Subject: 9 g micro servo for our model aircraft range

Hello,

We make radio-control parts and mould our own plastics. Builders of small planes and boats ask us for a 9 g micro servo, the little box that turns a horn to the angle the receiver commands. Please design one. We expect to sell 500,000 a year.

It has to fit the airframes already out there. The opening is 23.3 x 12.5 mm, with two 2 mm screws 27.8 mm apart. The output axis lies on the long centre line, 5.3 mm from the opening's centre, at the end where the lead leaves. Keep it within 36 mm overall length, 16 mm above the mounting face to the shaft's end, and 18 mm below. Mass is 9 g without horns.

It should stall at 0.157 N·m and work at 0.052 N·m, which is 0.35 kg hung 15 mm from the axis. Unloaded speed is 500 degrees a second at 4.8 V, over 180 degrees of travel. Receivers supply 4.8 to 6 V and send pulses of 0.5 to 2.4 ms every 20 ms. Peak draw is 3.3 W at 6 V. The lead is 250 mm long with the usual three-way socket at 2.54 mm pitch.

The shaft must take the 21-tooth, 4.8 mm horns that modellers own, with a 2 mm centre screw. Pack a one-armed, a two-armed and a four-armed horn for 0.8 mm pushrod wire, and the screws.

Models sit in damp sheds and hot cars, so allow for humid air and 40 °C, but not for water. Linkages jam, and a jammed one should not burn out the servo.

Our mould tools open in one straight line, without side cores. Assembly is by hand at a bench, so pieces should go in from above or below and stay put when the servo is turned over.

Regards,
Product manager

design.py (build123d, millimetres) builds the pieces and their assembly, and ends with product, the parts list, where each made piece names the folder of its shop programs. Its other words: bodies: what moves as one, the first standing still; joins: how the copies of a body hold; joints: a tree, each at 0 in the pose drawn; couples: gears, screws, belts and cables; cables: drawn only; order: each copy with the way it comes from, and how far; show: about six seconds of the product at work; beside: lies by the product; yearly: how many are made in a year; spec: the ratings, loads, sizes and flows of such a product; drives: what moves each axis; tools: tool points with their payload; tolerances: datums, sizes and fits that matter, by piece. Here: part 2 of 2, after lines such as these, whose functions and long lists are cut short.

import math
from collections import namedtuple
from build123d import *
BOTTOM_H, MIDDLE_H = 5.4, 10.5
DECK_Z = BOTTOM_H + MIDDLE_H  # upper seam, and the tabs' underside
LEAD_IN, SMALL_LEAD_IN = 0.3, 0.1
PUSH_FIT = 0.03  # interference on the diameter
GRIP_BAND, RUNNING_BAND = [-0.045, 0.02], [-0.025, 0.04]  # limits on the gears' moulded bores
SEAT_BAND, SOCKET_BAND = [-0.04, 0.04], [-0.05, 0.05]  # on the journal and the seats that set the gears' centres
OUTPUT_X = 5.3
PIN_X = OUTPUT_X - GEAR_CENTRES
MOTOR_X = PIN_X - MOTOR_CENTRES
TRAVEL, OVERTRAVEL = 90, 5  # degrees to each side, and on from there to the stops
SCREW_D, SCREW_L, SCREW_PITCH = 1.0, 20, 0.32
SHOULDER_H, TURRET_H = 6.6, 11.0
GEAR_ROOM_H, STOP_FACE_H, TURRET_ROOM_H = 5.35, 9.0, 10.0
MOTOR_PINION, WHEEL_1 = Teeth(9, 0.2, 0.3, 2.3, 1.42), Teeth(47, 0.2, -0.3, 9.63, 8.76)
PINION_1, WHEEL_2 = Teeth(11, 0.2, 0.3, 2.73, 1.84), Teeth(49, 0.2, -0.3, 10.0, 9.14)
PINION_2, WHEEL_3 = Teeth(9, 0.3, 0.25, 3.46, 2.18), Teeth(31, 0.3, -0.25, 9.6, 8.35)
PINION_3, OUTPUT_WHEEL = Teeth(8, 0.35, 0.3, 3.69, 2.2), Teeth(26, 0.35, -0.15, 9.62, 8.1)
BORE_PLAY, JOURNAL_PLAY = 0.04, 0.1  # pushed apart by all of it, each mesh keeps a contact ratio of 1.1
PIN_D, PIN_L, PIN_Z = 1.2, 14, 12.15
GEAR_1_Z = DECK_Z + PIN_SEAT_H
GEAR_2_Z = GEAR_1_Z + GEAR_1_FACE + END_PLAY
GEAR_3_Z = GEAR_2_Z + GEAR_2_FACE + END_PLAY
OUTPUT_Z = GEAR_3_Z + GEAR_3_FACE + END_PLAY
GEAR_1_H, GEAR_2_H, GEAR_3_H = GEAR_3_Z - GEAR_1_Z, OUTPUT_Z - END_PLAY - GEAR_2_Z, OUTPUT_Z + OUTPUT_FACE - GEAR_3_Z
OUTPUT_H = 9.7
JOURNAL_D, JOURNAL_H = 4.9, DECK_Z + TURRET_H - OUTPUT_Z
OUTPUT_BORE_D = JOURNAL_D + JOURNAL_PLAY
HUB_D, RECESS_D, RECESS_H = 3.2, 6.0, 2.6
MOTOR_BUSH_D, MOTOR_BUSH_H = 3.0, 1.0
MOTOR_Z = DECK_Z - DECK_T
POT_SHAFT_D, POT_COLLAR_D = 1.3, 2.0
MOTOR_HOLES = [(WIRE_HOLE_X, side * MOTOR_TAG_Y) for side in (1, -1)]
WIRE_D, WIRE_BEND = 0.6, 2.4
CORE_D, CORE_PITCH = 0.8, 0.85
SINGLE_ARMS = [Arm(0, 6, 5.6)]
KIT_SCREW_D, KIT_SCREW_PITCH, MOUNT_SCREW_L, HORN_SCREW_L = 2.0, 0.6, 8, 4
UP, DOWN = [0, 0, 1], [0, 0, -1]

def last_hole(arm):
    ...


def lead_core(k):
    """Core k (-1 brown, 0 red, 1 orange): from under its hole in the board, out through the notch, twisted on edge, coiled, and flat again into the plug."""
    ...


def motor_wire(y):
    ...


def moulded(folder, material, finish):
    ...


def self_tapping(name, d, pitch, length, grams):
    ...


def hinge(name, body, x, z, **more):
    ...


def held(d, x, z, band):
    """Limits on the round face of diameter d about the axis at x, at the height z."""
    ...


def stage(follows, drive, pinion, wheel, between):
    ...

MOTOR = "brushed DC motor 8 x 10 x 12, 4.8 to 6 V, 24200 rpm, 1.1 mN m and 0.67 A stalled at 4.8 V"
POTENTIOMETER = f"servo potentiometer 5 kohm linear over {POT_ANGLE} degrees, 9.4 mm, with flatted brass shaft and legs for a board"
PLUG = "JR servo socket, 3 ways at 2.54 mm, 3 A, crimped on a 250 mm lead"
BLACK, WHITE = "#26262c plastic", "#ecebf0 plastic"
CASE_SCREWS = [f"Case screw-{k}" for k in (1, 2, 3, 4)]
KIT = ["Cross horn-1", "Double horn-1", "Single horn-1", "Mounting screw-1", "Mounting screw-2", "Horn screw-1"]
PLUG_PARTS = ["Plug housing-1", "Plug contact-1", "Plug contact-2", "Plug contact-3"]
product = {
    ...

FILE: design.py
    "pieces": {
        "Top cover": moulded("top_cover", "ABS", BLACK),
        "Middle case": moulded("middle_case", "ABS", BLACK),
        "Bottom cover": moulded("bottom_cover", "ABS", BLACK),
        # The gears' teeth and bores run in grease, which is not drawn
        "First gear": moulded("gear_1", "acetal (POM)", WHITE),
        "Second gear": moulded("gear_2", "acetal (POM)", WHITE),
        "Third gear": moulded("gear_3", "PA6-GF30", WHITE),
        "Output gear": moulded("output_gear", "acetal (POM)", WHITE),
        "Single horn": moulded("single_horn", "acetal (POM)", WHITE),
        "Double horn": moulded("double_horn", "acetal (POM)", WHITE),
        "Cross horn": moulded("cross_horn", "acetal (POM)", WHITE),
        "Control board": {"folder": "control_board", "material": "FR4", "finish": "green plastic"},
        "Label": {"folder": "label", "material": "PET", "finish": "#14233a plastic"},
        "Gear pin": {"bought": f"hardened and ground steel pin {PIN_D} x {PIN_L}, one end knurled", "material": "steel", "finish": "steel", "grams": 0.12},
        "Motor pinion": {"bought": "brass motor pinion, module 0.2, 9 teeth, press bore for a 0.8 shaft", "material": "brass", "finish": "brass", "grams": 0.04},
        "Motor can": {"bought": MOTOR, "material": "steel", "finish": "zinc steel", "grams": 1.6},
        "Motor end cap": {"bought": MOTOR, "material": "PA6", "finish": "black plastic", "grams": 0.2},
        "Motor rotor": {"bought": MOTOR, "material": "steel", "finish": "copper", "grams": 0.9},
        "Potentiometer body": {"bought": POTENTIOMETER, "material": "bakelite", "finish": "black plastic", "grams": 0.3},
        "Potentiometer shaft": {"bought": POTENTIOMETER, "material": "brass", "finish": "brass", "grams": 0.2},
        "Potentiometer limiter": {"bought": POTENTIOMETER, "material": "steel", "finish": "nickel", "grams": 0.065},
        "Plug housing": {"bought": PLUG, "material": "PA6", "finish": "black plastic", "grams": 0.2},
        "Plug contact": {"bought": PLUG, "material": "brass", "finish": "nickel", "grams": 0.07},
        "Case screw": self_tapping("pan-head screw for plastics 1 x 20", SCREW_D, SCREW_PITCH, SCREW_L, 0.11),
        "Mounting screw": self_tapping("washer-head tapping screw 2 x 8", KIT_SCREW_D, KIT_SCREW_PITCH, MOUNT_SCREW_L, 0.23),
        "Horn screw": self_tapping("pan-head tapping screw 2 x 4", KIT_SCREW_D, KIT_SCREW_PITCH, HORN_SCREW_L, 0.14),
    },
    "bodies": {
        "case": ["Middle case-1"],
        "output": ["Output gear-1", "Potentiometer shaft-1", "Potentiometer limiter-1"],
        "third gear": ["Third gear-1"],
        "second gear": ["Second gear-1"],
        "first gear": ["First gear-1"],
        "rotor": ["Motor rotor-1", "Motor pinion-1"],
    },
    "joins": [
        ["Gear pin-1", "Middle case-1", "press"],
        ["Motor can-1", "Middle case-1", "press"],
        ["Potentiometer body-1", "Middle case-1", "press"],
        ["Control board-1", "Potentiometer body-1", "solder"],
        ["Top cover-1", "Middle case-1", "press"],
        ["Bottom cover-1", "Middle case-1", "press"],
        ["Top cover-1", "Gear pin-1", "press"],
        ["Motor pinion-1", "Motor rotor-1", "press"],
        ["Output gear-1", "Potentiometer shaft-1", "press"],
        ["Label-1", "Middle case-1", "glue"],  # self-adhesive; it lies over the seam and sticks to the bottom cover too
    ],
    "tolerances": {
        "Middle case": {"features": [held(MOTOR_BUSH_D - PUSH_FIT, MOTOR_X, MIDDLE_H - LEAD_IN, SEAT_BAND)]},
        "Top cover": {"features": [held(PIN_D - PUSH_FIT, PIN_X, TURRET_ROOM_H - LEAD_IN, SOCKET_BAND), held(OUTPUT_BORE_D, OUTPUT_X, TURRET_H - LEAD_IN, SEAT_BAND)]},
        "First gear": {"features": [held(PIN_D + BORE_PLAY, 0, GEAR_1_H / 2, RUNNING_BAND)]},
        "Second gear": {"features": [held(POT_SHAFT_D + BORE_PLAY, 0, GEAR_2_H / 2, RUNNING_BAND)]},
        "Third gear": {"features": [held(PIN_D + BORE_PLAY, 0, GEAR_3_H / 2, RUNNING_BAND)]},
        "Output gear": {"features": [held(POT_SHAFT_D - PUSH_FIT, 0, RECESS_H / 2, GRIP_BAND), held(JOURNAL_D, 0, JOURNAL_H - LEAD_IN, SEAT_BAND)]},
    },
    "joints": [
        hinge("output", "output", OUTPUT_X, DECK_Z + TURRET_ROOM_H, range=[-TRAVEL, TRAVEL]),  # the lug meets its stops a little further on
        hinge("third gear", "third gear", PIN_X, GEAR_3_Z + GEAR_3_H / 2),
        hinge("second gear", "second gear", OUTPUT_X, GEAR_2_Z + GEAR_2_H / 2),  # it runs on the potentiometer shaft, which turns with the output
        hinge("first gear", "first gear", PIN_X, GEAR_1_Z + GEAR_1_H / 2),
        hinge("rotor", "rotor", MOTOR_X, MOTOR_Z),
    ],
    "couples": [
        stage("third gear", "output", PINION_3, OUTPUT_WHEEL, ["Third gear-1", "Output gear-1"]),
        stage("second gear", "third gear", PINION_2, WHEEL_3, ["Second gear-1", "Third gear-1"]),
        stage("first gear", "second gear", PINION_1, WHEEL_2, ["First gear-1", "Second gear-1"]),
        stage("rotor", "first gear", MOTOR_PINION, WHEEL_1, ["Motor pinion-1", "First gear-1"]),
    ],
    "drives": [{"joint": "output", "by": ["Motor can-1", "Motor rotor-1"], "rated": 0.052, "peak": 0.157, "speed": 500, "brake": False}],
    "tools": [{"on": "Output gear-1", "at": [OUTPUT_X, -last_hole(SINGLE_ARMS[0]), OUTPUT_Z + OUTPUT_H], "payload_kg": 0.35}],
    # Rails: 4.8 to 6 V from the receiver, limited to 3.3 W, on the lead's red and brown cores to J1;
    #   3.3 V, 10 mA, from regulator U2 for controller U1 and the potentiometer.
    # Motor: H-bridge Q1 to Q4 (1 A), by two wires from J2; U1 has a line to each of the four, and reads the current at shunt R2 and the supply's voltage.
    # Potentiometer: its legs are soldered into J3, its wiper goes to U1's converter.
    # Command: 0.5 to 2.4 ms pulses on the orange core to U1, whose pull-up holds an open core high; without pulses U1 lets the bridge coast.
    "cables": [
        *({"d": CORE_D, "finish": f"{colour} plastic", "through": lead_core(k)} for k, colour in ((-1, "#40201f"), (0, "#b81c2e"), (1, "#dd7a2c"))),
        *({"d": WIRE_D, "finish": f"{colour} plastic", "through": motor_wire(y)} for (_, y), colour in zip(MOTOR_HOLES, ("red", "black"))),
    ],
    "order": [
        {"put": ["Middle case-1"]},
        {"put": ["Gear pin-1"], "from": UP, "travel": 8},
        {"group": "motor", "steps": [{"put": ["Motor can-1", "Motor end cap-1", "Motor rotor-1"]}, {"put": ["Motor pinion-1"], "from": UP, "travel": 5}]},
        {"put": ["@motor"], "from": DOWN, "travel": 16},
        {"put": ["Potentiometer body-1", "Potentiometer shaft-1", "Potentiometer limiter-1"], "from": UP, "travel": 20},
        # The board comes programmed, with its lead and two wires; the legs and the motor's tags stand proud of the rim and are soldered there
        {"put": ["Control board-1"], "from": DOWN, "travel": 8},
        {"put": PLUG_PARTS, "from": UP, "travel": 10},  # the plug comes with the board, on its lead
        {"put": ["First gear-1"], "from": UP, "travel": 12},
        {"put": ["Second gear-1"], "from": UP, "travel": 12},
        {"put": ["Third gear-1"], "from": UP, "travel": 10},
        {"put": ["Output gear-1"], "from": UP, "travel": 8},
        {"put": ["Top cover-1"], "from": UP, "travel": 18},
        # Closed by its pressed-on top cover, the servo is turned over
        {"put": ["Bottom cover-1"], "from": DOWN, "travel": 8},
        {"put": CASE_SCREWS, "from": DOWN, "travel": 24},
        {"put": ["Label-1"], "from": [0, -1, 0], "travel": 5},
        {"put": KIT, "from": UP, "travel": 10},
    ],
    "beside": KIT,
    "show": [
        {"move": {"output": TRAVEL}, "seconds": 1.2},
        {"move": {"output": -TRAVEL}, "seconds": 2.2},
        {"move": {"output": TRAVEL / 2}, "seconds": 1.6},
        {"move": {"output": 0}, "seconds": 1.0},
    ],
    "spec": {
        "grams": 9,  # as sold, without the horns and their screws
        "volts": 6,
        "watts": 3.3,
        "loads": [{"joint": "output", "newton_metres": 0.157}],
    },
}
